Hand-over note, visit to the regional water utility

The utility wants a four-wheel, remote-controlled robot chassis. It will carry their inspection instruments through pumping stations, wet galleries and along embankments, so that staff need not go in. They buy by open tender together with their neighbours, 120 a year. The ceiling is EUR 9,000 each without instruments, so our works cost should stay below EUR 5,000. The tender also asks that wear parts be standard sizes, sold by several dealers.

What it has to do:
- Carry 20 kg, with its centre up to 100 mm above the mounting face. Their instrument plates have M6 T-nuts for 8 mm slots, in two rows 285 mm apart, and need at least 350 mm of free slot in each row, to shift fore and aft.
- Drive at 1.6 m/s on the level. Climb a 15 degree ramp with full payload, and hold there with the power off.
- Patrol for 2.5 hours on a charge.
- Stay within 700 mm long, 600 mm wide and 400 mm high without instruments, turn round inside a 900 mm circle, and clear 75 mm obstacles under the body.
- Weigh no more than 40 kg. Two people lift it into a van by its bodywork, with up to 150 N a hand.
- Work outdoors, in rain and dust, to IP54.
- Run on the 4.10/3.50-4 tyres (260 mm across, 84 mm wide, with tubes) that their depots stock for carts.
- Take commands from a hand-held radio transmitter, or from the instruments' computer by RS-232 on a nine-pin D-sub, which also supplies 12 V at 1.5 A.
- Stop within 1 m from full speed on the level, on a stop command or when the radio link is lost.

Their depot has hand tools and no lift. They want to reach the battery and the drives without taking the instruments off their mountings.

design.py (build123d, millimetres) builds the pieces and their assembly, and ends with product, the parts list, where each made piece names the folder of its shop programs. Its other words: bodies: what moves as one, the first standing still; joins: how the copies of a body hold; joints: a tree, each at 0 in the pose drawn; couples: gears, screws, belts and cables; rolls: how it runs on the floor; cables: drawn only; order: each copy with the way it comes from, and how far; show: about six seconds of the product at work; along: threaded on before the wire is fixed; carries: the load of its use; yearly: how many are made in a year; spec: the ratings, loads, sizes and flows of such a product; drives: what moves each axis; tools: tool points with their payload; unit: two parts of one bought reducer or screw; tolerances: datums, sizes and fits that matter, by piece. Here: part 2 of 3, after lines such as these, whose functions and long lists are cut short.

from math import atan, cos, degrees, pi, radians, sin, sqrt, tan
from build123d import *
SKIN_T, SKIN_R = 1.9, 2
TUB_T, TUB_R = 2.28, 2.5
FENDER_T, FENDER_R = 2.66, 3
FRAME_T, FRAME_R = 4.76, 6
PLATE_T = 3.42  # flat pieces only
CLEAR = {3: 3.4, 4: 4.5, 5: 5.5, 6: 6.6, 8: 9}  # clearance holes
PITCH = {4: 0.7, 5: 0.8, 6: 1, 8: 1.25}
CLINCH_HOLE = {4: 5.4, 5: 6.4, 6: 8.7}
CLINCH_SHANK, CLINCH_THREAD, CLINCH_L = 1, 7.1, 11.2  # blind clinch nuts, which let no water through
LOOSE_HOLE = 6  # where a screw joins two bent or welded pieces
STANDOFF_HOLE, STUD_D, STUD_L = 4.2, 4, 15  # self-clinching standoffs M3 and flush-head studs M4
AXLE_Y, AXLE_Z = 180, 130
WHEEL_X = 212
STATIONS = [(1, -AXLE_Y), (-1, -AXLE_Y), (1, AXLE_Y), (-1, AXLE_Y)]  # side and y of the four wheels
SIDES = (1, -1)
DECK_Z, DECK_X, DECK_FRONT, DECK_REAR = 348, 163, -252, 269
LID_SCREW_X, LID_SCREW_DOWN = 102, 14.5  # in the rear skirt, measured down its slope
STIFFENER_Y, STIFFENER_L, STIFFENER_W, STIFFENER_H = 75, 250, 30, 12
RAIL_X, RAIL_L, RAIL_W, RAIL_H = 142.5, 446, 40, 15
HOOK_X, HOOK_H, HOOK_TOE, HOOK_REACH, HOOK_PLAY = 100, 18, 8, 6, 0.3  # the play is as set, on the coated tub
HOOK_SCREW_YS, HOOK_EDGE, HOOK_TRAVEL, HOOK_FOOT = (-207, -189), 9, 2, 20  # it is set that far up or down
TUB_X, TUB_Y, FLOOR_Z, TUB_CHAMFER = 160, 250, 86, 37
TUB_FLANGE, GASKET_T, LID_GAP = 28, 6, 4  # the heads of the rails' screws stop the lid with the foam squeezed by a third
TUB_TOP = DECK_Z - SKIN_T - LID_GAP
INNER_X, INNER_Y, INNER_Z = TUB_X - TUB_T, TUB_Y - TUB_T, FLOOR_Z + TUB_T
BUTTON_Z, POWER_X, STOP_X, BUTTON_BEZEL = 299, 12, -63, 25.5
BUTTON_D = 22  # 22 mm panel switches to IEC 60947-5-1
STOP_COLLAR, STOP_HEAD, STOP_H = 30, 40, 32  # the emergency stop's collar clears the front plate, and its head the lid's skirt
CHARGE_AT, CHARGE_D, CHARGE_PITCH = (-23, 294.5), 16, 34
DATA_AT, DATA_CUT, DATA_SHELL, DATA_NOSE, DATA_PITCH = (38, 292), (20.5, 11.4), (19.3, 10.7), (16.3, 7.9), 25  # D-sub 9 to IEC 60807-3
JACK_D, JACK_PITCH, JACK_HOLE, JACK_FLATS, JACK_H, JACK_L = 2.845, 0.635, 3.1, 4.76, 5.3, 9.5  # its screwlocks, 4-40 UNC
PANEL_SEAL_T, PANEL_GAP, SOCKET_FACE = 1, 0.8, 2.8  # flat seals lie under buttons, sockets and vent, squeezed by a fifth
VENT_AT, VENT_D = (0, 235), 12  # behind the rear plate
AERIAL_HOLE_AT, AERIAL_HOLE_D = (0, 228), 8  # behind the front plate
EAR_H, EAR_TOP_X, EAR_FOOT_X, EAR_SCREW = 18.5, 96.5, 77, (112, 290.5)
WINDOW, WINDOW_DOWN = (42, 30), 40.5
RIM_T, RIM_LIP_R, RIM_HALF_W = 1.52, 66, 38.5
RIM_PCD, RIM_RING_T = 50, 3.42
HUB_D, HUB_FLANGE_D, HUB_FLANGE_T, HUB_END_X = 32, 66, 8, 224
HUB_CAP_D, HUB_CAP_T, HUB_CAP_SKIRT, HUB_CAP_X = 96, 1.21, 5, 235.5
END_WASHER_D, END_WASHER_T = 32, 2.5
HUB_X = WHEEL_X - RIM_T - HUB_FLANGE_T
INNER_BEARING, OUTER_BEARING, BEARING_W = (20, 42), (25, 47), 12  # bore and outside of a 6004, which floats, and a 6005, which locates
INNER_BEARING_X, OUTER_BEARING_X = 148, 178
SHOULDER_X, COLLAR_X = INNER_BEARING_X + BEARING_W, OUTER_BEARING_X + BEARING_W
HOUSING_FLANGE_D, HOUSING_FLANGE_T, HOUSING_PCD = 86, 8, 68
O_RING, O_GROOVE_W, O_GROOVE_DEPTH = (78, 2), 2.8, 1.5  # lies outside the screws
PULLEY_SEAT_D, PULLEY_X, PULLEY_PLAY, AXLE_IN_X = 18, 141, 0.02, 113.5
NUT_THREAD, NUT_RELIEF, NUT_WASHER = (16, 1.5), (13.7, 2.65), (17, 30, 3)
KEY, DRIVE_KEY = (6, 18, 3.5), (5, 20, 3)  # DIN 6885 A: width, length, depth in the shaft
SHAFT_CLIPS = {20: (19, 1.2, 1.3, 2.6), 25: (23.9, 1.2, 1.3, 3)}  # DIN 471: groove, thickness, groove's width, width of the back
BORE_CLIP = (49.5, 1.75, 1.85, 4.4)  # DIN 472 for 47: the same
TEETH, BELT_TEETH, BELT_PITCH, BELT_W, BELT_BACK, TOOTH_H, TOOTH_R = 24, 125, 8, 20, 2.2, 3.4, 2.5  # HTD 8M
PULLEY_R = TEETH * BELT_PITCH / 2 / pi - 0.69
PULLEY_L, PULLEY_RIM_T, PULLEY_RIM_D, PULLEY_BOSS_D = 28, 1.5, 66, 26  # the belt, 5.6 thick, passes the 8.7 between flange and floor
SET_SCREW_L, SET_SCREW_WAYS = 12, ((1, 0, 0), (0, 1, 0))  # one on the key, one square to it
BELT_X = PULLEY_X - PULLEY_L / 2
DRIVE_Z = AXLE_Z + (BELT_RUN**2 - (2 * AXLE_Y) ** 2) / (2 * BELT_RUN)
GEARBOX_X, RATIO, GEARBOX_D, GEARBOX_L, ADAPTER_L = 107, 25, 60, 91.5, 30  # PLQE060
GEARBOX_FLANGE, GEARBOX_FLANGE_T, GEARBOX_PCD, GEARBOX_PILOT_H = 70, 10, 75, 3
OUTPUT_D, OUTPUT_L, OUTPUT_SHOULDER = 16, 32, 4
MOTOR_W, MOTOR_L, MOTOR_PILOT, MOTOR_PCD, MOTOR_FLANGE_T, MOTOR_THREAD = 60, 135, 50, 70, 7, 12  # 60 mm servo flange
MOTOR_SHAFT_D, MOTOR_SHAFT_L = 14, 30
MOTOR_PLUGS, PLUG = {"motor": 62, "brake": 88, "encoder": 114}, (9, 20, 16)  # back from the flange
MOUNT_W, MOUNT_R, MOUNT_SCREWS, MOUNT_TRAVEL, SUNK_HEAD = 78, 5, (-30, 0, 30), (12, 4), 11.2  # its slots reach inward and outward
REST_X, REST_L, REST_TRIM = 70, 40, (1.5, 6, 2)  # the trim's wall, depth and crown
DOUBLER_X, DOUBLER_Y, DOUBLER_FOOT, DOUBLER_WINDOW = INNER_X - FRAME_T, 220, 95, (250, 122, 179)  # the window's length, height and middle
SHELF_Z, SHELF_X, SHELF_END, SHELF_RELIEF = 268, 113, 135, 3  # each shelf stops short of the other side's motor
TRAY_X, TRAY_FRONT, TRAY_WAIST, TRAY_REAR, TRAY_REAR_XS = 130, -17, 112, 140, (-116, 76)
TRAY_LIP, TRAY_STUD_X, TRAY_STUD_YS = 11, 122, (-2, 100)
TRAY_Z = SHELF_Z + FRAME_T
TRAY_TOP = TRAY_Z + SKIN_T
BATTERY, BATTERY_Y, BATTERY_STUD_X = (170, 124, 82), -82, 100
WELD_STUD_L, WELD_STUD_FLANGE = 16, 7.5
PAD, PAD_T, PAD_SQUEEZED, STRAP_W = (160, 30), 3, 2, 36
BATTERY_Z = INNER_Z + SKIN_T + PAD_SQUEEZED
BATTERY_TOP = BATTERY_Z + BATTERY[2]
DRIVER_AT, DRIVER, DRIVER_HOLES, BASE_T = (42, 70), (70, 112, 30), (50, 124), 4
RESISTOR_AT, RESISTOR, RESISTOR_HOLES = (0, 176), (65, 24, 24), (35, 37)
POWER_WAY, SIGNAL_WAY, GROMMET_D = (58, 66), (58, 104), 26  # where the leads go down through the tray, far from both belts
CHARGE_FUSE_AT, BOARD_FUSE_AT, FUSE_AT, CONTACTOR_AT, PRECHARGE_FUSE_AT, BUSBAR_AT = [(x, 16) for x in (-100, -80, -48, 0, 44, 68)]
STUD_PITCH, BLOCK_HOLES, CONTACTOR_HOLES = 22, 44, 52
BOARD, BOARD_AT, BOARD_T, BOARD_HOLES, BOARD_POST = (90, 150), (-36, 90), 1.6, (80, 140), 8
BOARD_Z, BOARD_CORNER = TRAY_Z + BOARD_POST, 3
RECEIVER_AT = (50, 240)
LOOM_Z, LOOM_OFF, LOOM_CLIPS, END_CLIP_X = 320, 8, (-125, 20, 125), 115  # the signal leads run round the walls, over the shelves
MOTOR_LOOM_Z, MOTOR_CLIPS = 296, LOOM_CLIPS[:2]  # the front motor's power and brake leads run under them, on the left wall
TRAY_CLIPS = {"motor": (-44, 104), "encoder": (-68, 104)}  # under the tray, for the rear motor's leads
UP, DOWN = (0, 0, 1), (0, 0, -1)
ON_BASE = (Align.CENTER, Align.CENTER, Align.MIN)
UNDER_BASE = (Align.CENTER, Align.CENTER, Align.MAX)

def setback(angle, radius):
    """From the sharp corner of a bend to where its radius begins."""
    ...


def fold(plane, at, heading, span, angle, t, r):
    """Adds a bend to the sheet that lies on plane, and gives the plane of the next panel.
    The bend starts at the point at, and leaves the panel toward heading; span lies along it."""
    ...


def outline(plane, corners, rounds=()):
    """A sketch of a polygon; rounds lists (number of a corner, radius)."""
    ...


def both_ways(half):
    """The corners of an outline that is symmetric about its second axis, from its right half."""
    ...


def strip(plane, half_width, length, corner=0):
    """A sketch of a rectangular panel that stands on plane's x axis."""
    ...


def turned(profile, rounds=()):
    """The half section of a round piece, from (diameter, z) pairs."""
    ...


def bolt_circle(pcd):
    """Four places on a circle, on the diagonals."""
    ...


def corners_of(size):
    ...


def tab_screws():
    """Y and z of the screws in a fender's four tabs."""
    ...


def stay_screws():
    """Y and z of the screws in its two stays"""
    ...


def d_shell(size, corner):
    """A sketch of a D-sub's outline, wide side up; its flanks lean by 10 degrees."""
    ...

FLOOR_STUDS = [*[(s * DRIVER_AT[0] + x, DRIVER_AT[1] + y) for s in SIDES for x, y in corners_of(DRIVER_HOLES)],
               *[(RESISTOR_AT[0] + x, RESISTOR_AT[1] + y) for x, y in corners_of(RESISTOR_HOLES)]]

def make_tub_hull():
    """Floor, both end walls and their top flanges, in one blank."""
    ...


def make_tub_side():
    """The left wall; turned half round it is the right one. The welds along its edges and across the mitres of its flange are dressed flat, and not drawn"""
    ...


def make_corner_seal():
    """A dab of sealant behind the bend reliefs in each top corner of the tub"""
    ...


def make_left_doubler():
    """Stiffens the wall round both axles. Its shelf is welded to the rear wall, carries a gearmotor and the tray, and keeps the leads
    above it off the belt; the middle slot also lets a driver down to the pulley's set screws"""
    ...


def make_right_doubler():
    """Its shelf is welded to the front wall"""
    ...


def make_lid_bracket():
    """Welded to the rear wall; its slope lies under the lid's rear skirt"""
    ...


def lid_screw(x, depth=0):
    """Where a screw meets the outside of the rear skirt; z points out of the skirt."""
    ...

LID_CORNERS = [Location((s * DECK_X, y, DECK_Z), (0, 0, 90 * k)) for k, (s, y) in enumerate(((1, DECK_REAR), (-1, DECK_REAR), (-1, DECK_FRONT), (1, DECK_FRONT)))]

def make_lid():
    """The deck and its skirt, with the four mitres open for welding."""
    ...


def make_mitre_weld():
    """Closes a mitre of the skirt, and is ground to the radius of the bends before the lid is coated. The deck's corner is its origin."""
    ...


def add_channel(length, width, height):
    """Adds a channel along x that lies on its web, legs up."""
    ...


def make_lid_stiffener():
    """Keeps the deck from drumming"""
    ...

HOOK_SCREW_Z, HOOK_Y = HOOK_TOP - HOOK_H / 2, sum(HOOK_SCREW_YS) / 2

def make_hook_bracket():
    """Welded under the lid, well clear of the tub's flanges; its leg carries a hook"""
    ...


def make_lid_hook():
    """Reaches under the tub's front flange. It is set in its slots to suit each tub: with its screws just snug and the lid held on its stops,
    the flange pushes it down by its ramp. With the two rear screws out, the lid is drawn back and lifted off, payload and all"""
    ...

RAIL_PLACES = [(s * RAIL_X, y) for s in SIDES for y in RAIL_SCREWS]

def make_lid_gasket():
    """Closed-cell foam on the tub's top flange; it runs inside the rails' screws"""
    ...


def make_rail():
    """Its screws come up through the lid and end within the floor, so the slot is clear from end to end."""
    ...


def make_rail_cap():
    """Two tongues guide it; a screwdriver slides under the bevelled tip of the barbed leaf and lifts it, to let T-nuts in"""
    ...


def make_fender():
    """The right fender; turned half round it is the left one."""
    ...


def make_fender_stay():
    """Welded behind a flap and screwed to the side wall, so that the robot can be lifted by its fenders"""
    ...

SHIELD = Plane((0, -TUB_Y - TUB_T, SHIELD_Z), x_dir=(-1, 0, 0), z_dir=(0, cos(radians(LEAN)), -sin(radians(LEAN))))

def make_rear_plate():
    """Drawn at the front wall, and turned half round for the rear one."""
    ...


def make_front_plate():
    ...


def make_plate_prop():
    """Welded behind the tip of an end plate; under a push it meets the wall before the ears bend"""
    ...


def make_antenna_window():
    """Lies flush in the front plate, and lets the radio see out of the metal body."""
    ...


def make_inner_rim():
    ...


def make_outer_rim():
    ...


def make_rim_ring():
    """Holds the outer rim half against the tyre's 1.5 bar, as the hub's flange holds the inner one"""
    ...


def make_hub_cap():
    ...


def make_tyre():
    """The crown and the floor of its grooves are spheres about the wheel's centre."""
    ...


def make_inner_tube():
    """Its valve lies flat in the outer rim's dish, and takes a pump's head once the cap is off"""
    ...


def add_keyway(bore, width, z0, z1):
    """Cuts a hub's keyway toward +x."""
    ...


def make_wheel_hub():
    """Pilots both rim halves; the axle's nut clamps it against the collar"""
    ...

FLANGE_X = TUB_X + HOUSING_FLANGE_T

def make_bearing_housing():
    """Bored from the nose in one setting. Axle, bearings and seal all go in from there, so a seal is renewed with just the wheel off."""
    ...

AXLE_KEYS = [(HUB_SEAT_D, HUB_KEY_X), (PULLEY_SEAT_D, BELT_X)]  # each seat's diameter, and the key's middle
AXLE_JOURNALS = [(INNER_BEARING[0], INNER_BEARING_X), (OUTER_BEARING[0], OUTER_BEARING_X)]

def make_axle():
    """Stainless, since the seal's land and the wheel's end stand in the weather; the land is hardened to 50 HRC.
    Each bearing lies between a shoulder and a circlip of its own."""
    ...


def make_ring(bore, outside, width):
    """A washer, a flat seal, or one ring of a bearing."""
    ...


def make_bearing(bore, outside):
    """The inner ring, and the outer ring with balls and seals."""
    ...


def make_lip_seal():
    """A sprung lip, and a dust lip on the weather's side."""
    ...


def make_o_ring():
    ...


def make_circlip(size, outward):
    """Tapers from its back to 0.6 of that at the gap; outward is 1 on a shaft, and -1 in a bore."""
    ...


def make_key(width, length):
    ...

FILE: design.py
# ---------------------------------------------------------------- belt drives
def make_pulley(bore, key, length, flanged):
    """The axles' pulleys guide the belt; the gearbox's has no flanges, and slides out of it. What is longer than the teeth is a boss, which meets the shaft's shoulder."""
    with BuildPart() as pulley:
        with BuildSketch():
            Circle(PULLEY_R)
            with PolarLocations(PULLEY_R - TOOTH_H + TOOTH_R, TEETH):
                Circle(TOOTH_R + 0.1, mode=Mode.SUBTRACT)
        extrude(amount=PULLEY_L)
        if flanged:
            with Locations((0, 0, 0), (0, 0, PULLEY_L - PULLEY_RIM_T)):
                Cylinder(PULLEY_RIM_D / 2, PULLEY_RIM_T, align=ON_BASE)
        Cylinder(PULLEY_BOSS_D / 2, length, align=ON_BASE)
        revolve(turned([(0, 0), (bore + 0.6, 0), (bore, 0.3), (bore, length - 0.3), (bore + 0.6, length), (0, length)]), Axis.Z, mode=Mode.SUBTRACT)
        add_keyway(bore, key[0], 0, length)
        for way in SET_SCREW_WAYS:
            with Locations(Plane((0, 0, PULLEY_L / 2), z_dir=way)):
                Cylinder(3, PULLEY_R, align=ON_BASE, mode=Mode.SUBTRACT)  # M6
    return pulley.part


def make_belt():
    """The left belt; turned half round it is the right one. The teeth that lie in the pulleys' grooves are left out"""
    centres = [Vector(-AXLE_Y, AXLE_Z), Vector(AXLE_Y, AXLE_Z), Vector(AXLE_Y, DRIVE_Z)]
    teeth = []
    for a, b in zip(centres, centres[1:] + centres[:1]):
        way = (b - a).normalized()
        outward = Vector(way.Y, -way.X) * (PULLEY_R - TOOTH_H + TOOTH_R)
        teeth += [a + way * k * BELT_PITCH + outward for k in range(2, int((b - a).length / BELT_PITCH) - 1)]
    triangle = outline(Plane.XY, [(centre.X, centre.Y) for centre in centres]).outer_wire()
    with BuildSketch() as band:
        add(Face(triangle.offset_2d(PULLEY_R + BELT_BACK)))
        add(Face(triangle.offset_2d(PULLEY_R)), mode=Mode.SUBTRACT)
        with Locations(teeth):
            Circle(TOOTH_R)
    with BuildPart() as belt:
        extrude(Plane.YZ * band.sketch, BELT_W / 2, both=True)
    return belt.part


# ---------------------------------------------------------------- gearmotors
CARRIER = [(44, -48), (44, -26), (20, -26), (20, OUTPUT_SHOULDER)]
SUN = [(30, 4 - GEARBOX_L), (30, -58), (12, -58), (12, -48.5)]
ROTOR = [(10, -128), (10, -122), (36, -122), (36, -120.5), (10, -120.5), (10, -103), (44, -103), (44, -99), (10, -99), (10, -78),
         (34, -78), (34, -18), (MOTOR_SHAFT_D, -18)]  # encoder disc, brake disc and magnets


def solid_of(profile):
    """The half section of a shaft, closed along its axis."""
    return [(0, profile[0][1]), *profile, (0, profile[-1][1])]


def room_for(profile, play):
    """The half section of the hollow in a unit's case, round what turns in it."""
    with BuildSketch() as room:
        add(outline(Plane.XY, [(d / 2, z) for d, z in solid_of(profile)]))
        offset(amount=play, kind=Kind.INTERSECTION)
        split(bisect_by=Plane.YZ)
    return Plane.XZ * room.sketch


def make_gearbox_housing():
    """An in-line planetary gearbox, with its output flange's face at z = 0. Its bearings take the belt's pull; they and the planets are left out"""
    with BuildPart() as housing:
        with BuildSketch():
            RectangleRounded(GEARBOX_FLANGE, GEARBOX_FLANGE, 6)
            with Locations(bolt_circle(GEARBOX_PCD)):
                Circle(CLEAR[5] / 2, mode=Mode.SUBTRACT)
        extrude(amount=-GEARBOX_FLANGE_T)
        revolve(turned(solid_of([(GEARBOX_D, -GEARBOX_L), (GEARBOX_D, GEARBOX_PILOT_H - 0.5), (GEARBOX_D - 1, GEARBOX_PILOT_H)])), Axis.Z)
        with BuildSketch(Plane.XY.offset(-GEARBOX_L)):
            RectangleRounded(MOTOR_W, MOTOR_W, 4)
        extrude(amount=ADAPTER_L)
        with Locations((0, 0, -GEARBOX_L)):
            Cylinder(MOTOR_PILOT / 2 + 0.02, 3.5, align=ON_BASE, mode=Mode.SUBTRACT)
            Cylinder(MOTOR_SHAFT_D / 2 + 3, 5, align=ON_BASE, mode=Mode.SUBTRACT)
            with Locations(bolt_circle(MOTOR_PCD)):
                Cylinder(2.5, MOTOR_THREAD, align=ON_BASE, mode=Mode.SUBTRACT)  # M5
        revolve(room_for(CARRIER, 0.05), Axis.Z, mode=Mode.SUBTRACT)
        revolve(room_for(SUN, 0.05), Axis.Z, mode=Mode.SUBTRACT)
        with Locations((0, 0, SUN[-1][1])):
            Cylinder(SUN[-1][0] / 2, 1, align=ON_BASE, mode=Mode.SUBTRACT)
    return housing.part


def make_gearbox_output():
    shaft = [(OUTPUT_D - PULLEY_PLAY, OUTPUT_SHOULDER), (OUTPUT_D - PULLEY_PLAY, OUTPUT_L - 0.5), (OUTPUT_D - 1, OUTPUT_L)]
    with BuildPart() as output:
        revolve(Rot(0, 0, 180) * turned(solid_of(CARRIER + shaft)), Axis.Z)
        with Locations((OUTPUT_D / 2 - DRIVE_KEY[2], 0, (OUTPUT_SHOULDER + OUTPUT_L) / 2)):
            add(make_key(*DRIVE_KEY[:2]))
    return output.part


def make_gearbox_input():
    start, end = SUN[0][1], MOTOR_SHAFT_L + 1 - GEARBOX_L
    with BuildPart() as sun:
        revolve(turned([(0, end), (MOTOR_SHAFT_D, end), (MOTOR_SHAFT_D, start), *SUN, (0, SUN[-1][1])]), Axis.Z)
        add_keyway(MOTOR_SHAFT_D, DRIVE_KEY[0], start, end)
    return sun.part


def make_motor_case():
    with BuildPart() as case:
        with BuildSketch():
            RectangleRounded(MOTOR_W, MOTOR_W, 4)
            with Locations(bolt_circle(MOTOR_PCD)):
                Circle(CLEAR[5] / 2, mode=Mode.SUBTRACT)
        extrude(amount=-MOTOR_FLANGE_T)
        with BuildSketch():
            Rectangle(MOTOR_W, MOTOR_W)
            with Locations(corners_of((MOTOR_W, MOTOR_W))):
                RectangleRounded(22, 22, 5, mode=Mode.SUBTRACT)
        extrude(amount=-MOTOR_L)
        Cylinder(MOTOR_PILOT / 2, 3, align=ON_BASE)
        with Locations([(MOTOR_W / 2, 0, -back) for back in MOTOR_PLUGS.values()]):
            Box(*PLUG, align=(Align.MIN, Align.CENTER, Align.CENTER))
        revolve(room_for([*ROTOR, (MOTOR_SHAFT_D, 4)], 0.2), Axis.Z, mode=Mode.SUBTRACT)
    return case.part


def make_motor_rotor():
    with BuildPart() as rotor:
        revolve(turned(solid_of([*ROTOR, (MOTOR_SHAFT_D, MOTOR_SHAFT_L - 0.5), (MOTOR_SHAFT_D - 1, MOTOR_SHAFT_L)])), Axis.Z)
        with Locations((MOTOR_SHAFT_D / 2 - DRIVE_KEY[2], 0, 17)):
            add(make_key(*DRIVE_KEY[:2]))
    return rotor.part


def make_mount_blank():
    """The motor mount as cut and bent; its x points up, and its z to the wall."""
    half, top = MOUNT_W / 2, SHELF_Z - DRIVE_Z - MOUNT_R - FRAME_T
    web = Plane((0, 0, 0), x_dir=(0, -1, 0), z_dir=UP)
    with BuildPart() as blank:
        extrude(outline(web, both_ways([(half, -half), (half, top)]), [(0, 12), (3, 12)]), FRAME_T)
        leg = fold(web, (0, top), 90, (-half, half), 90, FRAME_T, MOUNT_R)
        extrude(strip(leg, half, PULLEY_X - GEARBOX_X - MOUNT_R - FRAME_T, 3), FRAME_T)
        Cylinder(GEARBOX_D / 2 + 0.2, FRAME_T, align=ON_BASE, mode=Mode.SUBTRACT)
    return blank.part


def make_motor_mount():
    """Hangs the gearbox under the shelf, and leads its heat into the wall. It slides in the shelf's slots,
    and a screwdriver in the end of the inner slot levers the belt tight."""
    with BuildPart() as mount:
        add(make_mount_blank())
        with Locations([(x, y, FRAME_T) for x, y in bolt_circle(GEARBOX_PCD)]):
            CounterSinkHole(CLEAR[5] / 2, SUNK_HEAD / 2, FRAME_T, 90)
        with Locations([Plane((SHELF_Z - DRIVE_Z, y, BELT_X - GEARBOX_X), z_dir=(1, 0, 0)) for y in MOUNT_SCREWS]):
            Hole(3, FRAME_T)  # M6
    return mount.part


REST_TOP = DRIVE_Z - MOTOR_W / 2 - REST_TRIM[2]


def make_motor_rest():
    """Welded to the floor and its bevel. The belt's pull holds the motor's tail down on it, and so keeps the pulley square."""
    knee, front, rear = TUB_Y - TUB_CHAMFER - setback(45, TUB_T), AXLE_Y - REST_L / 2, AXLE_Y + REST_L / 2
    corners = [(front, INNER_Z), (knee, INNER_Z), (knee + 25, INNER_Z + 25), (rear, REST_TOP), (front, REST_TOP)]
    with BuildPart() as rest:
        extrude(outline(Plane.YZ, corners, [(1, 6), (3, 2), (4, 2)]), PLATE_T / 2, both=True)
    return rest.part


def make_rest_trim():
    wall_t, depth, crown = REST_TRIM
    half = PLATE_T / 2
    section = both_ways([(half, 0), (half, -depth), (half + wall_t, -depth), (half + wall_t, crown)])
    with BuildPart() as trim:
        extrude(outline(Plane.XZ, section, [(3, 1), (4, 1)]), REST_L / 2 - 2, both=True)
    return trim.part


# ---------------------------------------------------------------- inner frame
BOARD_PLACE = Pos(*BOARD_AT, BOARD_Z) * Rot(0, 0, -90)
TRAY_STUDS = [(s * TRAY_STUD_X, y) for s in SIDES for y in TRAY_STUD_YS]
UNIT_SCREWS = [*[(x, y + e * BLOCK_HOLES / 2) for x, y in (FUSE_AT, BUSBAR_AT, BOARD_FUSE_AT, CHARGE_FUSE_AT, PRECHARGE_FUSE_AT) for e in SIDES],
               *[(CONTACTOR_AT[0] + s * CONTACTOR_HOLES / 2, CONTACTOR_AT[1]) for s in SIDES]]
BOARD_SCREWS = [(BOARD_AT[0] + x, BOARD_AT[1] + y) for y, x in corners_of(BOARD_HOLES)]


def make_electronics_tray():
    """Lies on both shelves. The battery lifts out in front of it and the rear gearmotor behind it; the fuses stand right under the lid."""
    outer = SKIN_R + SKIN_T
    front, rear, (right, left) = TRAY_FRONT + outer, TRAY_REAR - outer, TRAY_REAR_XS
    corners = [(TRAY_X, front), (TRAY_X, TRAY_WAIST), (left, rear - outer), (left, rear),
               (right, rear), (right, rear - outer), (-TRAY_X, TRAY_WAIST), (-TRAY_X, front)]
    holes = ((TRAY_STUDS, LOOSE_HOLE - 0.5), (UNIT_SCREWS, CLINCH_HOLE[4]), (BOARD_SCREWS, STANDOFF_HOLE), ([POWER_WAY, SIGNAL_WAY], GROMMET_D))
    with BuildPart() as tray:
        with BuildSketch():
            Polygon(*corners, align=None)
            for places, d in holes:
                with Locations(places):
                    Circle(d / 2, mode=Mode.SUBTRACT)
        extrude(amount=SKIN_T)
        for at, heading, half in (((0, front), -90, TRAY_X), (((left + right) / 2, rear), 90, (left - right) / 2)):
            lip = fold(Plane.XY, at, heading, (-half, half), 90, SKIN_T, SKIN_R)
            extrude(strip(lip, half, TRAY_LIP - outer, 3), SKIN_T)
    return tray.part


def make_battery_tray():
    with BuildPart() as tray:
        add_channel(BATTERY[0], BATTERY[1] + 2 * SKIN_T + 1, 22)
        with BuildSketch():
            RectangleRounded(2 * BATTERY_STUD_X + 20, STRAP_W, 4)
            with Locations([(s * BATTERY_STUD_X, 0) for s in SIDES]):
                Circle(WELD_STUD_FLANGE / 2 + 0.75, mode=Mode.SUBTRACT)
        extrude(amount=SKIN_T)
    return tray.part


def make_battery_strap():
    outer, half = SKIN_R + SKIN_T, STRAP_W / 2
    leg_x, height = BATTERY[0] / 2 + 0.5 + SKIN_T, BATTERY[2] + 2 * PAD_SQUEEZED + SKIN_T
    top = Plane((0, 0, height), x_dir=(1, 0, 0), z_dir=DOWN)
    with BuildPart() as strap:
        with BuildSketch(top):
            Rectangle(2 * (leg_x - outer), STRAP_W)
        extrude(amount=SKIN_T)
        for s in SIDES:
            leg = fold(top, (s * (leg_x - outer), 0), 90 - s * 90, (-half, half), 90, SKIN_T, SKIN_R)
            extrude(strip(leg, half, height - 2 * outer), SKIN_T)
            foot = fold(leg, (0, height - 2 * outer), 90, (-half, half), -90, SKIN_T, SKIN_R)
            extrude(strip(foot, half, BATTERY_STUD_X + 10 - leg_x - SKIN_R, 4), SKIN_T)
        with Locations([(s * BATTERY_STUD_X, 0) for s in SIDES]):
            Hole(CLEAR[6] / 2 + 0.5)
    return strap.part


def make_battery_pad():
    with BuildPart() as pad:
        with BuildSketch():
            RectangleRounded(*PAD, 3)
        extrude(amount=PAD_T)
    return pad.part


# ---------------------------------------------------------------- electrics
BATTERY_POLES = {"plus": (-30, 40), "minus": (30, 40)}
DRIVER_PINS = {"plus": (-26, -46), "minus": (-17, -46), "motor": (0, -46), "encoder": (0, -22), "bus in": (5, 44), "bus out": (-5, 44),
               "chopper plus": (17, 44), "chopper minus": (24, 44)}
DRIVER_H, BLOCK_H, CONTACTOR_H, POLE_H, RESISTOR_LUG = DRIVER[2] + 9, 20, 56, 8, (38, 20)
CONTACTOR_STUD_X, COIL_PINS = 10, ((-4, 23), (4, 23))
BUTTON_L, SOCKET_L, RECEIVER, ANTENNA = 36, 16, (46, 26, 13), (35, 23, 1.2)
# On the controller board: the middle of each socket, its family and its ways. No two are alike but the brakes', which may be swapped.
SOCKETS = {"supply": (26, -67, "VH", 2), "power": (10, -67, "VH", 3), "stop": (-10, -67, "XH", 3), "coil": (-24, -67, "PH", 2),
           "left brake": (9, -50.5, "XH", 2), "right brake": (19, -50.5, "XH", 2), "precharge": (30, -51.5, "Micro-Fit", 2),
           "bus": (-24, 67, "XH", 5), "host": (0, 67, "XH", 6), "radio": (24, 67, "XH", 4)}
SOCKET_PITCH = {"PH": 2, "XH": 2.5, "Micro-Fit": 3, "VH": 3.96}


def make_controller_board():
    """The core controller"""
    with BuildPart() as board:
        with BuildSketch():
            RectangleRounded(*BOARD, BOARD_CORNER)
            with Locations(corners_of(BOARD_HOLES)):
                Circle(1.6, mode=Mode.SUBTRACT)
        extrude(amount=BOARD_T)
    return board.part


def make_battery():
    """With its keyed plugs on top; it is charged through them too"""
    with BuildPart() as pack:
        Box(*BATTERY, align=ON_BASE)
        fillet(pack.edges(), 3)
        with Locations([(*pole, BATTERY[2]) for pole in BATTERY_POLES.values()]):
            Box(14, 14, POLE_H, align=ON_BASE)
    return pack.part


def make_servo_driver():
    """Its base plate lies on the bare floor, on heat paste, and is cooled through it"""
    with BuildPart() as driver:
        with BuildSketch():
            RectangleRounded(DRIVER[0], DRIVER_HOLES[1] + 12, 3)
            with Locations(corners_of(DRIVER_HOLES)):
                Circle(CLEAR[4] / 2, mode=Mode.SUBTRACT)
        extrude(amount=BASE_T)
        Box(*DRIVER, align=ON_BASE)
        with BuildSketch(Plane.XY.offset(DRIVER[2])):
            with Locations((0, DRIVER_PINS["plus"][1]), (0, DRIVER_PINS["bus in"][1])):
                Rectangle(62, 13)
            with Locations(DRIVER_PINS["encoder"]):
                Rectangle(20, 9)
        extrude(amount=DRIVER_H - DRIVER[2])
        with Locations([(x, 11, DRIVER[2]) for x in range(-28, 29, 8)]):
            Box(2, 44, 6, align=ON_BASE)
    return driver.part


def make_brake_resistor():
    """Takes the motors' braking energy when the battery is full or cut off, and gives it to the floor"""
    lug_x, lug_top = RESISTOR_LUG
    with BuildPart() as resistor:
        with BuildSketch():
            Rectangle(RESISTOR[0], RESISTOR_HOLES[1] + 11)
            with Locations(corners_of(RESISTOR_HOLES)):
                Circle(CLEAR[4] / 2, mode=Mode.SUBTRACT)
        extrude(amount=BASE_T)
        Box(*RESISTOR, align=ON_BASE)
        with Locations((0, 0, RESISTOR[2] / 2)):
            Cylinder(2.5, 2 * lug_x, rotation=(0, 90, 0))
            with GridLocations(2 * lug_x, 0, 2, 1):
                Box(1, 6, lug_top - RESISTOR[2] / 2, align=ON_BASE)
    return resistor.part


def make_stud_block(link_h):
    """An insulating base with two studs: the fuse or the busbar lies across them"""
    with BuildPart() as block:
        with BuildSketch():
            RectangleRounded(22, BLOCK_HOLES + 11, 4)
            with GridLocations(0, BLOCK_HOLES, 1, 2):
                Circle(CLEAR[4] / 2, mode=Mode.SUBTRACT)
        extrude(amount=BASE_T)
        Box(22, STUD_PITCH + 12, 10, align=ON_BASE)
        Box(12, 11, 10 + link_h, align=ON_BASE)
        with BuildSketch(Plane.XY.offset(10)):
            with GridLocations(0, STUD_PITCH, 1, 2):
                RegularPolygon(4.6, 6)
        extrude(amount=BLOCK_H - 14)
        with GridLocations(0, STUD_PITCH, 1, 2):
            Cylinder(2.5, BLOCK_H, align=ON_BASE)
    return block.part


def make_blade_fuse():
    """A blade fuse in its holder, between two flat terminals"""
    with BuildPart() as holder:
        with BuildSketch():
            RectangleRounded(14, BLOCK_HOLES + 11, 4)
            with GridLocations(0, BLOCK_HOLES, 1, 2):
                Circle(CLEAR[4] / 2, mode=Mode.SUBTRACT)
        extrude(amount=BASE_T)
        Box(14, STUD_PITCH + 8, 12, align=ON_BASE)
        Box(4, 11, BLOCK_H + 1, align=ON_BASE)
        with GridLocations(0, STUD_PITCH, 1, 2):
            Box(6.3, 0.8, BLOCK_H, align=ON_BASE)
    return holder.part


def make_contactor():
    """Cuts both drives when its coil drops"""
    with BuildPart() as contactor:
        with BuildSketch():
            SlotCenterToCenter(CONTACTOR_HOLES, 14)
            with GridLocations(CONTACTOR_HOLES, 0, 2, 1):
                Circle(CLEAR[4] / 2, mode=Mode.SUBTRACT)
        extrude(amount=BASE_T)
        Cylinder(20, CONTACTOR_H - 12, align=ON_BASE)
        with GridLocations(2 * CONTACTOR_STUD_X, 0, 2, 1):
            Cylinder(5.5, CONTACTOR_H - 5, align=ON_BASE)
            Cylinder(3, CONTACTOR_H, align=ON_BASE)
        with Locations((0, COIL_PINS[0][1] - 2)):
            Box(16, 10, CONTACTOR_H / 2, align=ON_BASE)
    return contactor.part


def make_button(ringed):
    """A 22 mm panel switch, with a lit ring or with an emergency stop's mushroom head; the panel's face is at z = 0.
    Inside it is short enough for the right gearmotor to be lifted out past it."""
    ring = [(BUTTON_BEZEL, PANEL_GAP), (BUTTON_BEZEL, 1.4), (BUTTON_BEZEL - 2, 2), (17.5, 2), (17.5, 1), (15, 1), (15, 2), (13.5, 2.5), (0, 2.5)]
    mushroom = [(STOP_COLLAR, PANEL_GAP), (STOP_COLLAR, 4), (STOP_COLLAR - 2, 5), (24, 5), (24, 14), (STOP_HEAD - 2, 15), (STOP_HEAD, 17),
                (STOP_HEAD, STOP_H - 5), (STOP_HEAD - 8, STOP_H - 1), (0, STOP_H)]
    body = [(0, 6 - BUTTON_L), (18, 6 - BUTTON_L), (18, -18), (BUTTON_D, -18), (BUTTON_D, PANEL_GAP)]
    with BuildPart() as button:
        revolve(turned([*body, *(ring if ringed else mushroom)]), Axis.Z)
        with Locations([(s * 4, 0, -BUTTON_L) for s in SIDES]):
            Box(2.8, 0.8, 6, align=ON_BASE)
    return button.part


def charge_flange():
    with BuildSketch() as flange:
        Circle(11)
        with GridLocations(CHARGE_PITCH, 0, 2, 1):
            Circle(5)
        make_hull()
        with GridLocations(CHARGE_PITCH, 0, 2, 1):
            Circle(CLEAR[3] / 2, mode=Mode.SUBTRACT)
    return flange.sketch


def data_flange():
    with BuildSketch() as flange:
        RectangleRounded(DATA_PITCH + 8, 15, 1.5)
        with GridLocations(DATA_PITCH, 0, 2, 1):
            Circle(JACK_HOLE / 2, mode=Mode.SUBTRACT)
    return flange.sketch


def make_charge_socket():
    """Its contacts are sleeves, since the battery keeps them live."""
    with BuildPart() as socket:
        extrude(Plane.XY.offset(PANEL_GAP) * charge_flange(), SOCKET_FACE - PANEL_GAP)
        with Locations((0, 0, SOCKET_FACE)):
            Cylinder(CHARGE_D / 2, SOCKET_L + SOCKET_FACE, align=UNDER_BASE)
            Cylinder(9.5, 3.5, align=ON_BASE)
        Cylinder(7, SOCKET_L, align=ON_BASE, mode=Mode.SUBTRACT)
        Cylinder(5.8, 4, align=ON_BASE)
        with PolarLocations(3.5, 3, start_angle=90):
            Cylinder(1, 4, align=ON_BASE, mode=Mode.SUBTRACT)
    return socket.part


def make_data_socket():
    """Its rear shell passes through the wall, and its potted solder cups stand beyond."""
    face, back = Plane.XY.offset(SOCKET_FACE), Plane.XY.offset(PANEL_GAP)
    with BuildPart() as socket:
        extrude(back * data_flange(), SOCKET_FACE - PANEL_GAP)
        extrude(face * d_shell(DATA_NOSE, 2.5), 6)
        extrude(back * d_shell(DATA_SHELL, 3.4), -4)
        Box(13, 6, SOCKET_L, align=UNDER_BASE)
        with Locations([(2.77 * (k - (n - 1) / 2), y, SOCKET_FACE + 6) for n, y in ((5, 1.42), (4, -1.42)) for k in range(n)]):
            Hole(0.6, 4)
    return socket.part


def make_jack_post():
    """Holds the data socket, and takes a thumbscrew of its plug."""
    with BuildPart() as post:
        add_hex_body(JACK_FLATS, JACK_H)
        add_shank(JACK_D, JACK_L)
        with Locations((0, 0, JACK_H)):
            Hole(JACK_D / 2, JACK_H - 1)
    return post.part


def make_charge_gasket():
    with BuildPart() as gasket:
        extrude(charge_flange(), PANEL_SEAL_T)
        Hole(CHARGE_D / 2)
    return gasket.part


def make_data_gasket():
    with BuildPart() as gasket:
        extrude(data_flange(), PANEL_SEAL_T)
        extrude(d_shell(DATA_SHELL, 3.4), PANEL_SEAL_T, mode=Mode.SUBTRACT)
    return gasket.part


def make_vent():
    """Lets the sealed tub breathe"""
    with BuildPart() as vent:
        extrude(Plane.XY.offset(PANEL_GAP) * hexagon(17), 3)
        with Locations((0, 0, PANEL_GAP)):
            Cylinder(7.5, 6, align=ON_BASE)
            Cylinder(VENT_D / 2, 10, align=UNDER_BASE)
            Cylinder(3, 10, align=UNDER_BASE, mode=Mode.SUBTRACT)
    return vent.part


def make_loom_clip():
    """Holds leads to a wall, or under the tray"""
    with BuildPart() as clip:
        with BuildSketch():
            RectangleRounded(20, 20, 2)
        extrude(amount=2)
        with BuildSketch(Plane.XZ):
            with Locations((0, LOOM_OFF)):
                Circle(LOOM_OFF - 1)
                Circle(LOOM_OFF - 2.5, mode=Mode.SUBTRACT)
                Rectangle(LOOM_OFF, 2, align=(Align.MIN, Align.CENTER), mode=Mode.SUBTRACT)
        extrude(amount=5, both=True)
    return clip.part


def make_grommet(bore, hole, lip, sheet):
    """Lines a cable hole"""
    with BuildPart() as grommet:
        revolve(turned([(bore, -1.5), (hole, -1.5), (lip, -0.5), (lip, 0), (hole, 0), (hole, sheet),
                        (lip, sheet), (lip, sheet + 1.5), (bore, sheet + 1.5)]), Axis.Z)
    return grommet.part


def make_block(size, corner):
    """The receiver, or the antenna"""
    with BuildPart() as block:
        with BuildSketch():
            RectangleRounded(*size[:2], corner)
        extrude(amount=size[2])
    return block.part


# ---------------------------------------------------------------- fasteners
def add_shank(d, length):
    revolve(turned([(0, -length), (0.8 * d, -length), (d, 0.1 * d - length), (d, 0), (0, 0)]), Axis.Z)


def add_hex_socket(flats, top, depth):
    extrude(Plane.XY.offset(top) * hexagon(flats), -depth, mode=Mode.SUBTRACT)


def hexagon(flats):
    with BuildSketch() as sketch:
        RegularPolygon(flats / 2, 6, major_radius=False)
    return sketch.sketch


def make_cap_screw(d, length):
    head, flats = {4: (7, 3), 5: (8.5, 4), 6: (10, 5)}[d]
    with BuildPart() as screw:
        revolve(turned([(0, 0), (head, 0), (head, 0.9 * d), (0.9 * head, d), (0, d)]), Axis.Z)
        add_shank(d, length)
        add_hex_socket(flats, d, 0.55 * d)
    return screw.part


def make_sunk_screw(length):
    """M5 to ISO 10642."""
    with BuildPart() as screw:
        revolve(turned([(0, 0), (SUNK_HEAD, 0), (0, -SUNK_HEAD / 2)]), Axis.Z)
        add_shank(5, length)
        add_hex_socket(3, 0, 1.9)
    return screw.part


def make_pan_screw(d, length):
    head, high = {3: (5.6, 2.4), 5: (9.5, 3.7)}[d]
    with BuildPart() as screw:
        revolve(turned([(0, 0), (head, 0), (head, high), (0, high)], [(2, 0.6 * high)]), Axis.Z)
        add_shank(d, length)
        with Locations(Pos(0, 0, high), Location((0, 0, high), (0, 0, 90))):
            Box(0.52 * head, 0.12 * head, 0.6 * high, align=UNDER_BASE, mode=Mode.SUBTRACT)
    return screw.part


def add_hex_body(flats, high):
    extrude(hexagon(flats), high)
    revolve(turned([(flats, high), (1.2 * flats, high - 0.08 * flats), (1.2 * flats, high)]), Axis.Z, mode=Mode.SUBTRACT)


def make_hex_bolt(d, length):
    with BuildPart() as bolt:
        add_hex_body(*{8: (13, 5.3)}[d])
        add_shank(d, length)
    return bolt.part


def make_nut(d, flats, high):
    with BuildPart() as nut:
        add_hex_body(flats, high)
        Hole(d / 2)
    return nut.part


def make_lock_nut(d):
    """To ISO 10511, with a nylon insert."""
    flats, hex_high, high = {3: (5.5, 2.4, 4), 4: (7, 3.2, 5), 5: (8, 4.7, 6.2)}[d]
    with BuildPart() as nut:
        add_hex_body(flats, hex_high)
        Cylinder(0.45 * flats, high, align=ON_BASE)
        Hole(d / 2)
    return nut.part


def make_flange_nut():
    """M6 to ISO 7043, with a nylon insert."""
    with BuildPart() as nut:
        add_hex_body(10, 6)
        revolve(turned([(0, 0), (14.2, 0), (14.2, 1.1), (9.4, 2.2), (9.4, 8), (0, 8)]), Axis.Z)
        Hole(3)
    return nut.part


def make_set_screw(d, length):
    with BuildPart() as screw:
        add_shank(d, length)
        add_hex_socket(d / 2, 0, 3)
    return screw.part


def make_clinch_nut(d):
    """Its body lies on the back of the sheet, at z = 0."""
    body, high = {4: (7.9, 2), 6: (11, 4)}[d]
    with BuildPart() as nut:
        revolve(turned([(d, -0.9), (CLINCH_HOLE[d], -0.9), (CLINCH_HOLE[d], 0), (body, 0), (body, high), (d, high)]), Axis.Z)
    return nut.part


def make_blind_nut():
    """M5; its flange lies on the back of the sheet, at z = 0."""
    d, flange, barrel = 5, 8.75, 6
    thread_end, end = CLINCH_THREAD - CLINCH_SHANK, CLINCH_L - CLINCH_SHANK
    bore = [(0, end - 1.5), (d - PITCH[d], end - 1.5), (d - PITCH[d], thread_end), (d, thread_end), (d, -CLINCH_SHANK)]
    outside = [(CLINCH_HOLE[d], -CLINCH_SHANK), (CLINCH_HOLE[d], 0), (flange, 0), (flange, 1.4), (barrel, 1.4), (barrel, end), (0, end)]
    with BuildPart() as nut:
        revolve(turned(bore + outside), Axis.Z)
    return nut.part

def make_stud(d, length, flange=0):
    with BuildPart() as stud:
        revolve(turned([(0, 0), (d, 0), (d, length - 0.6), (d - 1.2, length), (0, length)]), Axis.Z)
        if flange:
            Cylinder(flange / 2, 1, align=ON_BASE)
    return stud.part


# ---------------------------------------------------------------- places
HALF_TURNS = [Location(), Rot(0, 0, 180)]
OVER = Rot(180, 0, 0)


def on_side(side, x, y, z, way=1):
    """A place whose z points out through that side's wall (in, if way is -1), and whose x points up."""
    return Plane((side * x, y, z), x_dir=UP, z_dir=(side * way, 0, 0)).location


def on_axles(x, way=1):
    return [on_side(side, x, y, AXLE_Z, way) for side, y in STATIONS]


def on_drives(x, way=1):
    return [on_side(side, x, side * AXLE_Y, DRIVE_Z, way) for side in SIDES]


def on_end(end, x, z, out=0):
    """A place on the outside of the front (-1) or rear (1) wall; its z points out."""
    return Plane((x, end * (TUB_Y + out), z), x_dir=(-end, 0, 0), z_dir=(0, end, 0)).location


def each(places, spots):
    return [place * Pos(*spot) for place in places for spot in spots]


def behind(places, depth):
    """The places of nuts, depth behind the heads of these screws."""
    return [place * Pos(0, 0, -depth) * OVER for place in places]


def set_screws(places, bore, key):
    """The heads of a pulley's two set screws: one bears on the key, and one on the shaft."""
    tips = (bore / 2 + key[0] - key[2], bore / 2)
    return [place * Plane(Vector(way) * (tip + SET_SCREW_L), z_dir=way).location for place in places for way, tip in zip(SET_SCREW_WAYS, tips)]


MOTOR_X = GEARBOX_X - GEARBOX_L
MOUNT_SEATS = [Pos(s * BELT_X, s * AXLE_Y + y, TRAY_Z) for s in SIDES for y in MOUNT_SCREWS]
RESTS = [turn * Pos(-REST_X, 0, 0) for turn in HALF_TURNS]
WINDOW_PLACE = SHIELD.location * Pos(0, -WINDOW_DOWN)
BODY_NUTS = [*[(on_side(s, INNER_X, y, z), t) for s in SIDES for places, t in ((tab_screws(), FENDER_T), (stay_screws(), PLATE_T)) for y, z in places],
             *[(on_end(end, s * EAR_SCREW[0], EAR_SCREW[1], -TUB_T), TUB_T) for end in (-1, 1) for s in SIDES]]  # each with the thickness that it holds on
LID_SCREWS = [lid_screw(s * LID_SCREW_X) for s in SIDES]
HOOK_BRACKETS = [Pos(s * HOOK_X, HOOK_Y, 0) * turn for s, turn in zip(SIDES, HALF_TURNS)]
HOOK_SEATS = [on_side(s, HOOK_X - PLATE_T, y, HOOK_SCREW_Z, -1) for s in SIDES for y in HOOK_SCREW_YS]
CLIPS = [*[on_side(s, INNER_X, y, LOOM_Z, -1) for s in SIDES for y in LOOM_CLIPS], *[on_side(1, INNER_X, y, MOTOR_LOOM_Z, -1) for y in MOTOR_CLIPS],
         *[Plane((s * END_CLIP_X, end * INNER_Y, LOOM_Z), x_dir=UP, z_dir=(0, -end, 0)).location for end in (-1, 1) for s in SIDES],
         *[Pos(*at, TRAY_Z) * OVER for at in TRAY_CLIPS.values()]]
SOCKET_SEATS = [on_end(1, x + s * pitch / 2, z, SOCKET_FACE) for (x, z), pitch in ((CHARGE_AT, CHARGE_PITCH), (DATA_AT, DATA_PITCH)) for s in SIDES]
BUTTONS = [on_end(-1, x, BUTTON_Z) for x in (POWER_X, STOP_X)]
BATTERY_STUDS = [Pos(s * BATTERY_STUD_X, BATTERY_Y, INNER_Z) for s in SIDES]
STUDS = [*[(Pos(x, y, FLOOR_Z), TUB_T + BASE_T) for x, y in FLOOR_STUDS], *[(Pos(x, y, SHELF_Z), FRAME_T + SKIN_T) for x, y in TRAY_STUDS]]  # each with its grip
TOP_CORNERS = [Location((x * INNER_X, y * INNER_Y, TUB_TOP - TUB_T), (0, 0, 90 * k)) for k, (x, y) in enumerate(((1, 1), (-1, 1), (-1, -1), (1, -1)))]
SET_SCREWS = set_screws(on_axles(BELT_X, -1), PULLEY_SEAT_D, KEY) + set_screws(on_drives(BELT_X, -1), OUTPUT_D, DRIVE_KEY)
WASHER_T, HOOK_WASHER_T, SEALING_WASHER_T, BONDED_SEAL_T, JACK_NUT_H, COAX_D = 1.6, 0.8, 0.5, 1, 1.6, 1.4
WHEEL_WASHER_X = HUB_CAP_X + HUB_CAP_T + END_WASHER_T

if __name__ == "__main__":
    tub_side, lid_bracket, lid_stiffener, lid_hook, rail, rail_cap, fender = (
        make_tub_side(), make_lid_bracket(), make_lid_stiffener(), make_lid_hook(), make_rail(), make_rail_cap(), make_fender())
    tyre, inner_tube, outer_rim, inner_rim, wheel_hub, hub_cap = (
        make_tyre(), make_inner_tube(), make_outer_rim(), make_inner_rim(), make_wheel_hub(), make_hub_cap())
    fender_stay, plate_prop, rim_ring, hook_bracket, mitre_weld = make_fender_stay(), make_plate_prop(), make_rim_ring(), make_hook_bracket(), make_mitre_weld()
    housing, axle, lip_seal, o_ring = make_bearing_housing(), make_axle(), make_lip_seal(), make_o_ring()
    (axle_inner, axle_outer), (wheel_inner, wheel_outer) = make_bearing(*INNER_BEARING), make_bearing(*OUTER_BEARING)
    axle_clip, bearing_clip = (make_circlip(SHAFT_CLIPS[d], 1) for d, _ in AXLE_JOURNALS)
    housing_clip, key, belt = make_circlip(BORE_CLIP, -1), make_key(*KEY[:2]), make_belt()
    pulley = make_pulley(PULLEY_SEAT_D, KEY, PULLEY_L, flanged=True)
    drive_pulley = make_pulley(OUTPUT_D, DRIVE_KEY, PULLEY_X - GEARBOX_X - OUTPUT_SHOULDER, flanged=False)
    gearbox, output, sun, motor, rotor = make_gearbox_housing(), make_gearbox_output(), make_gearbox_input(), make_motor_case(), make_motor_rotor()
    motor_mount, motor_rest, rest_trim = make_motor_mount(), make_motor_rest(), make_rest_trim()
    battery_pad, driver, loom_clip, blade_fuse, corner_seal = make_battery_pad(), make_servo_driver(), make_loom_clip(), make_blade_fuse(), make_corner_seal()
    tray_grommet, washer_m4 = make_grommet(GROMMET_D - 4, GROMMET_D, GROMMET_D + 4, SKIN_T), make_ring(4.3, 9, HOOK_WASHER_T)
    m4x8, m4x10, m5x16, m6x12, m6x14, m6x20 = (make_cap_screw(*size) for size in ((4, 8), (4, 10), (5, 16), (6, 12), (6, 14), (6, 20)))
    pan_m3x6, pan_m3x10, pan_m5x10 = (make_pan_screw(*size) for size in ((3, 6), (3, 10), (5, 10)))
    sunk_m5x25, cap_bolt, set_screw, jack_post = make_sunk_screw(25), make_hex_bolt(8, 16), make_set_screw(6, SET_SCREW_L), make_jack_post()
    clinch_m4, clinch_m6, blind_nut, board_post = make_clinch_nut(4), make_clinch_nut(6), make_blind_nut(), make_ring(3, STANDOFF_HOLE, BOARD_POST)
    stud, weld_stud = make_stud(STUD_D, STUD_L), make_stud(6, WELD_STUD_L, WELD_STUD_FLANGE)
    nut_m3, nut_m4, nut_m5, flange_nut = make_lock_nut(3), make_lock_nut(4), make_lock_nut(5), make_flange_nut()
    panel_nut, wheel_nut, jack_nut = make_nut(BUTTON_D, 25, 3), make_nut(NUT_THREAD[0], 24, 8), make_nut(JACK_D, JACK_FLATS, JACK_NUT_H)
    washer_m6, washer_m8, nut_washer = make_ring(6.4, 12, WASHER_T), make_ring(8.4, 16, WASHER_T), make_ring(*NUT_WASHER)
    end_washer, bonded_seal = make_ring(CLEAR[8], END_WASHER_D, END_WASHER_T), make_ring(6.1, 11, BONDED_SEAL_T)
    sealing_washer, button_seal = make_ring(3.2, 7, SEALING_WASHER_T), make_ring(BUTTON_D, BUTTON_BEZEL - 0.5, PANEL_SEAL_T)

    assembly = Compound(children=[
        Location() * make_tub_hull(),  # Tub hull-1
        *[turn * tub_side for turn in HALF_TURNS],  # Tub side
        Location() * make_left_doubler(),  # Left doubler-1
        Location() * make_right_doubler(),  # Right doubler-1
        *[Pos(s * LID_SCREW_X, 0, 0) * lid_bracket for s in SIDES],  # Lid bracket
        *[place * corner_seal for place in TOP_CORNERS],  # Corner seal
        Location() * make_lid(),  # Lid-1
        *[place * mitre_weld for place in LID_CORNERS],  # Mitre weld
        *[Pos(0, e * STIFFENER_Y, DECK_Z - SKIN_T) * OVER * lid_stiffener for e in SIDES],  # Lid stiffener
        *[place * hook_bracket for place in HOOK_BRACKETS],  # Hook bracket
        *[place * clinch_m4 for place in behind(HOOK_SEATS, PLATE_T + FENDER_T)],  # Hook clinch nut
        *[Pos(s * (HOOK_X - PLATE_T / 2), 0, 0) * lid_hook for s in SIDES],  # Lid hook
        *[place * washer_m4 for place in HOOK_SEATS],  # Hook washer
        *[place * m4x10 for place in each(HOOK_SEATS, [(0, 0, HOOK_WASHER_T)])],  # Hook screw, thread lock
        Pos(0, 0, TUB_TOP - (GASKET_T - LID_GAP) / 2) * make_lid_gasket(),  # Lid gasket-1
        *[Pos(s * RAIL_X, 0, DECK_Z) * rail for s in SIDES],  # Rail
        *[Pos(s * RAIL_X, 0, DECK_Z) * turn * Pos(0, RAIL_L / 2, 0) * rail_cap for s in SIDES for turn in HALF_TURNS],  # Rail cap
        *[turn * fender for turn in HALF_TURNS[::-1]],  # Fender
        *[Pos(s * (TUB_X + PLATE_T / 2), 0, 0) * turn * fender_stay for s in SIDES for turn in HALF_TURNS],  # Fender stay
        Location() * make_front_plate(),  # Front plate-1
        HALF_TURNS[1] * make_rear_plate(),  # Rear plate-1
        *[turn * plate_prop for turn in HALF_TURNS],  # Plate prop
        WINDOW_PLACE * make_antenna_window(),  # Antenna window-1
        *[place * tyre for place in on_axles(WHEEL_X)],  # Tyre
        *[place * inner_tube for place in on_axles(WHEEL_X)],  # Inner tube
        *[place * outer_rim for place in on_axles(WHEEL_X)],  # Outer rim
        *[place * inner_rim for place in on_axles(WHEEL_X, -1)],  # Inner rim
        *[place * wheel_hub for place in on_axles(HUB_X)],  # Wheel hub
        *[place * rim_ring for place in on_axles(WHEEL_X + RIM_T)],  # Rim ring
        *[place * m6x14 for place in each(on_axles(WHEEL_X + RIM_T + RIM_RING_T), bolt_circle(RIM_PCD))],  # Rim screw, thread lock
        *[place * nut_washer for place in on_axles(HUB_END_X)],  # Nut washer
        *[place * wheel_nut for place in on_axles(HUB_END_X + NUT_WASHER[2])],  # Wheel nut, thread lock
        *[place * hub_cap for place in on_axles(HUB_CAP_X + HUB_CAP_T, -1)],  # Hub cap
        *[place * end_washer for place in on_axles(WHEEL_WASHER_X - END_WASHER_T)],  # End washer
        *[place * washer_m8 for place in on_axles(WHEEL_WASHER_X)],  # Wheel washer
        *[place * cap_bolt for place in on_axles(WHEEL_WASHER_X + WASHER_T)],  # Cap bolt, thread lock
        *[place * housing for place in on_axles(TUB_X)],  # Bearing housing
        *[place * o_ring for place in on_axles(TUB_X + O_GROOVE_DEPTH / 2)],  # Housing O-ring
        *[place * bonded_seal for place in each(on_axles(FLANGE_X), bolt_circle(HOUSING_PCD))],  # Bonded seal
        *[place * m6x20 for place in each(on_axles(FLANGE_X + BONDED_SEAL_T), bolt_circle(HOUSING_PCD))],  # Housing screw, thread lock
        *[place * clinch_m6 for place in each(on_axles(DOUBLER_X, -1), bolt_circle(HOUSING_PCD))],  # Housing clinch nut
        *[place * lip_seal for place in on_axles(COLLAR_X + BORE_CLIP[1])],  # Lip seal
        *[place * axle_inner for place in on_axles(INNER_BEARING_X)],  # Axle bearing inner ring
        *[place * axle_outer for place in on_axles(INNER_BEARING_X)],  # Axle bearing outer ring
        *[place * wheel_inner for place in on_axles(OUTER_BEARING_X)],  # Wheel bearing inner ring
        *[place * wheel_outer for place in on_axles(OUTER_BEARING_X)],  # Wheel bearing outer ring
        *[place * axle_clip for place in on_axles(INNER_BEARING_X, -1)],  # Axle circlip
        *[place * bearing_clip for place in on_axles(OUTER_BEARING_X, -1)],  # Bearing circlip
        *[place * housing_clip for place in on_axles(COLLAR_X)],  # Housing circlip
        *[place * axle for place in on_axles(COLLAR_X)],  # Axle
        *[place * Pos(d / 2 - KEY[2], 0, 0) * key for d, x in AXLE_KEYS for place in on_axles(x)],  # Key
        *[place * pulley for place in on_axles(PULLEY_X, -1)],  # Pulley
        *[place * drive_pulley for place in on_drives(PULLEY_X, -1)],  # Drive pulley
        *[place * set_screw for place in SET_SCREWS],  # Set screw, thread lock
        *[turn * Pos(BELT_X, 0, 0) * belt for turn in HALF_TURNS],  # Belt
        *[place * gearbox for place in on_drives(GEARBOX_X)],  # Gearbox housing
        *[place * output for place in on_drives(GEARBOX_X)],  # Gearbox output
        *[place * sun for place in on_drives(GEARBOX_X)],  # Gearbox input
        *[place * motor for place in on_drives(MOTOR_X)],  # Servo motor
        *[place * rotor for place in on_drives(MOTOR_X)],  # Motor rotor
        *[place * m5x16 for place in each(on_drives(MOTOR_X - MOTOR_FLANGE_T, -1), bolt_circle(MOTOR_PCD))],  # Motor screw, thread lock
        *[place * motor_mount for place in on_drives(GEARBOX_X)],  # Motor mount
        *[place * sunk_m5x25 for place in each(on_drives(GEARBOX_X + FRAME_T), bolt_circle(GEARBOX_PCD))],  # Gearbox screw
        *[place * nut_m5 for place in each(on_drives(GEARBOX_X - GEARBOX_FLANGE_T, -1), bolt_circle(GEARBOX_PCD))],  # Gearbox nut
        *[place * washer_m6 for place in MOUNT_SEATS],  # Mount washer
        *[place * m6x12 for place in each(MOUNT_SEATS, [(0, 0, WASHER_T)])],  # Mount screw, thread lock
        *[place * motor_rest for place in RESTS],  # Motor rest
        *[place * rest_trim for place in each(RESTS, [(0, AXLE_Y, REST_TOP)])],  # Rest trim
        Pos(0, BATTERY_Y, INNER_Z) * make_battery_tray(),  # Battery tray-1
        *[Pos(0, BATTERY_Y + e * 40, INNER_Z + SKIN_T) * battery_pad for e in SIDES],  # Battery pad
        Pos(0, BATTERY_Y, BATTERY_TOP + PAD_SQUEEZED - PAD_T) * battery_pad,  # Battery pad-3
        Pos(0, BATTERY_Y, BATTERY_Z) * make_battery(),  # Battery-1
        Pos(0, BATTERY_Y, INNER_Z + SKIN_T) * make_battery_strap(),  # Battery strap-1
        *[place * weld_stud for place in BATTERY_STUDS],  # Weld stud
        *[place * flange_nut for place in each(BATTERY_STUDS, [(0, 0, 2 * SKIN_T)])],  # Lock nut
        *[place * stud for place, _ in STUDS],  # Stud
        *[place * Pos(0, 0, grip) * nut_m4 for place, grip in STUDS],  # Stud nut
        *[Pos(s * DRIVER_AT[0], DRIVER_AT[1], INNER_Z) * driver for s in SIDES],  # Servo driver
        Pos(*RESISTOR_AT, INNER_Z) * make_brake_resistor(),  # Brake resistor-1
        Pos(0, 0, TRAY_Z) * make_electronics_tray(),  # Electronics tray-1
        *[Pos(*at, TRAY_Z) * tray_grommet for at in (POWER_WAY, SIGNAL_WAY)],  # Tray grommet
        Pos(*FUSE_AT, TRAY_TOP) * make_stud_block(7),  # Main fuse-1
        Pos(*BOARD_FUSE_AT, TRAY_TOP) * blade_fuse,  # Board fuse-1
        Pos(*CHARGE_FUSE_AT, TRAY_TOP) * blade_fuse,  # Charge fuse-1
        Pos(*PRECHARGE_FUSE_AT, TRAY_TOP) * blade_fuse,  # Precharge fuse-1
        Pos(*BUSBAR_AT, TRAY_TOP) * make_stud_block(2),  # Negative busbar-1
        Pos(*CONTACTOR_AT, TRAY_TOP) * make_contactor(),  # Contactor-1
        *[Pos(x, y, TRAY_TOP + BASE_T) * m4x10 for x, y in UNIT_SCREWS],  # Unit screw, thread lock
        *[Pos(x, y, TRAY_Z) * OVER * clinch_m4 for x, y in UNIT_SCREWS],  # Tray clinch nut
        BOARD_PLACE * make_controller_board(),  # Controller board-1
        *[Pos(x, y, TRAY_Z) * board_post for x, y in BOARD_SCREWS],  # Board standoff
        *[Pos(x, y, BOARD_Z + BOARD_T) * pan_m3x6 for x, y in BOARD_SCREWS],  # Board screw, thread lock
        BUTTONS[0] * make_button(ringed=True),  # Power button-1
        BUTTONS[1] * make_button(ringed=False),  # Stop button-1
        *[place * button_seal for place in BUTTONS],  # Button seal
        *[place * panel_nut for place in behind(BUTTONS, TUB_T)],  # Button nut
        on_end(1, *CHARGE_AT) * make_charge_socket(),  # Charge socket-1
        on_end(1, *DATA_AT) * make_data_socket(),  # Data socket-1
        on_end(1, *CHARGE_AT) * make_charge_gasket(),  # Charge gasket-1
        on_end(1, *DATA_AT) * make_data_gasket(),  # Data gasket-1
        *[place * sealing_washer for place in SOCKET_SEATS],  # Sealing washer
        *[place * pan_m3x10 for place in each(SOCKET_SEATS[:2], [(0, 0, SEALING_WASHER_T)])],  # Socket screw
        *[place * nut_m3 for place in behind(SOCKET_SEATS[:2], SOCKET_FACE + TUB_T)],  # Socket nut
        *[place * jack_post for place in each(SOCKET_SEATS[2:], [(0, 0, SEALING_WASHER_T)])],  # Jack post
        *[place * jack_nut for place in behind(SOCKET_SEATS[2:], SOCKET_FACE + TUB_T)],  # Jack nut, thread lock
        on_end(1, *VENT_AT) * make_vent(),  # Breather vent-1
        on_end(1, *VENT_AT) * make_ring(VENT_D, 17, PANEL_SEAL_T),  # Vent seal-1
        on_end(1, *VENT_AT, -TUB_T) * OVER * make_nut(VENT_D, 17, 4),  # Vent nut-1
        on_end(-1, *AERIAL_HOLE_AT, -TUB_T) * make_grommet(COAX_D, AERIAL_HOLE_D, AERIAL_HOLE_D + 2, TUB_T),  # Antenna grommet-1
        WINDOW_PLACE * Pos(0, 0, TUB_T) * make_block(ANTENNA, 2),  # Antenna-1
        on_end(-1, *RECEIVER_AT, -TUB_T) * OVER * make_block(RECEIVER, 2),  # Radio receiver-1
        *[place * loom_clip for place in CLIPS],  # Loom clip
        *[place * Pos(0, 0, TUB_T + t) * pan_m5x10 for place, t in BODY_NUTS],  # Body screw, thread lock
        *[place * OVER * blind_nut for place, _ in BODY_NUTS],  # Body clinch nut
        *[place * pan_m5x10 for place in LID_SCREWS],  # Lid screw, thread lock
        *[place * blind_nut for place in behind(LID_SCREWS, SKIN_T + FENDER_T)],  # Lid clinch nut
        *[Pos(x, y, DECK_Z - SKIN_T) * OVER * m4x8 for x, y in RAIL_PLACES],  # Rail screw, thread lock
    ])


# ---------------------------------------------------------------- the product
def copies(piece, *numbers):
    return [f"{piece}-{n}" for n in numbers]


def series(piece, first, count):
    return copies(piece, *range(first, first + count))


def four(piece, n):
    """The nth set of four."""
    return series(piece, 4 * n - 3, 4)


def locked(screw):
    return f"{screw}, thread lock"


def put(what, way, travel, **more):
    return {"put": [what] if isinstance(what, str) else what, "from": list(way), "travel": travel, **more}


def lower(what, *moves):
    """Goes down into the open tub, and then across to its place; the moves are listed from its place outward."""
    return {"put": [what] if isinstance(what, str) else what, "path": [*[[v * length for v in way] for way, length in moves], [0, 0, 270]]}


def group(name, *steps):
    first = steps[0]
    return {"group": name, "steps": [{"put": [first] if isinstance(first, str) else first}, *steps[1:]]}


def made(folder, material, finish):
    return {"folder": folder, "material": material, "finish": finish}


def bought(name, material, finish, grams, **more):
    return {"bought": name, "material": material, "finish": finish, "grams": grams, **more}
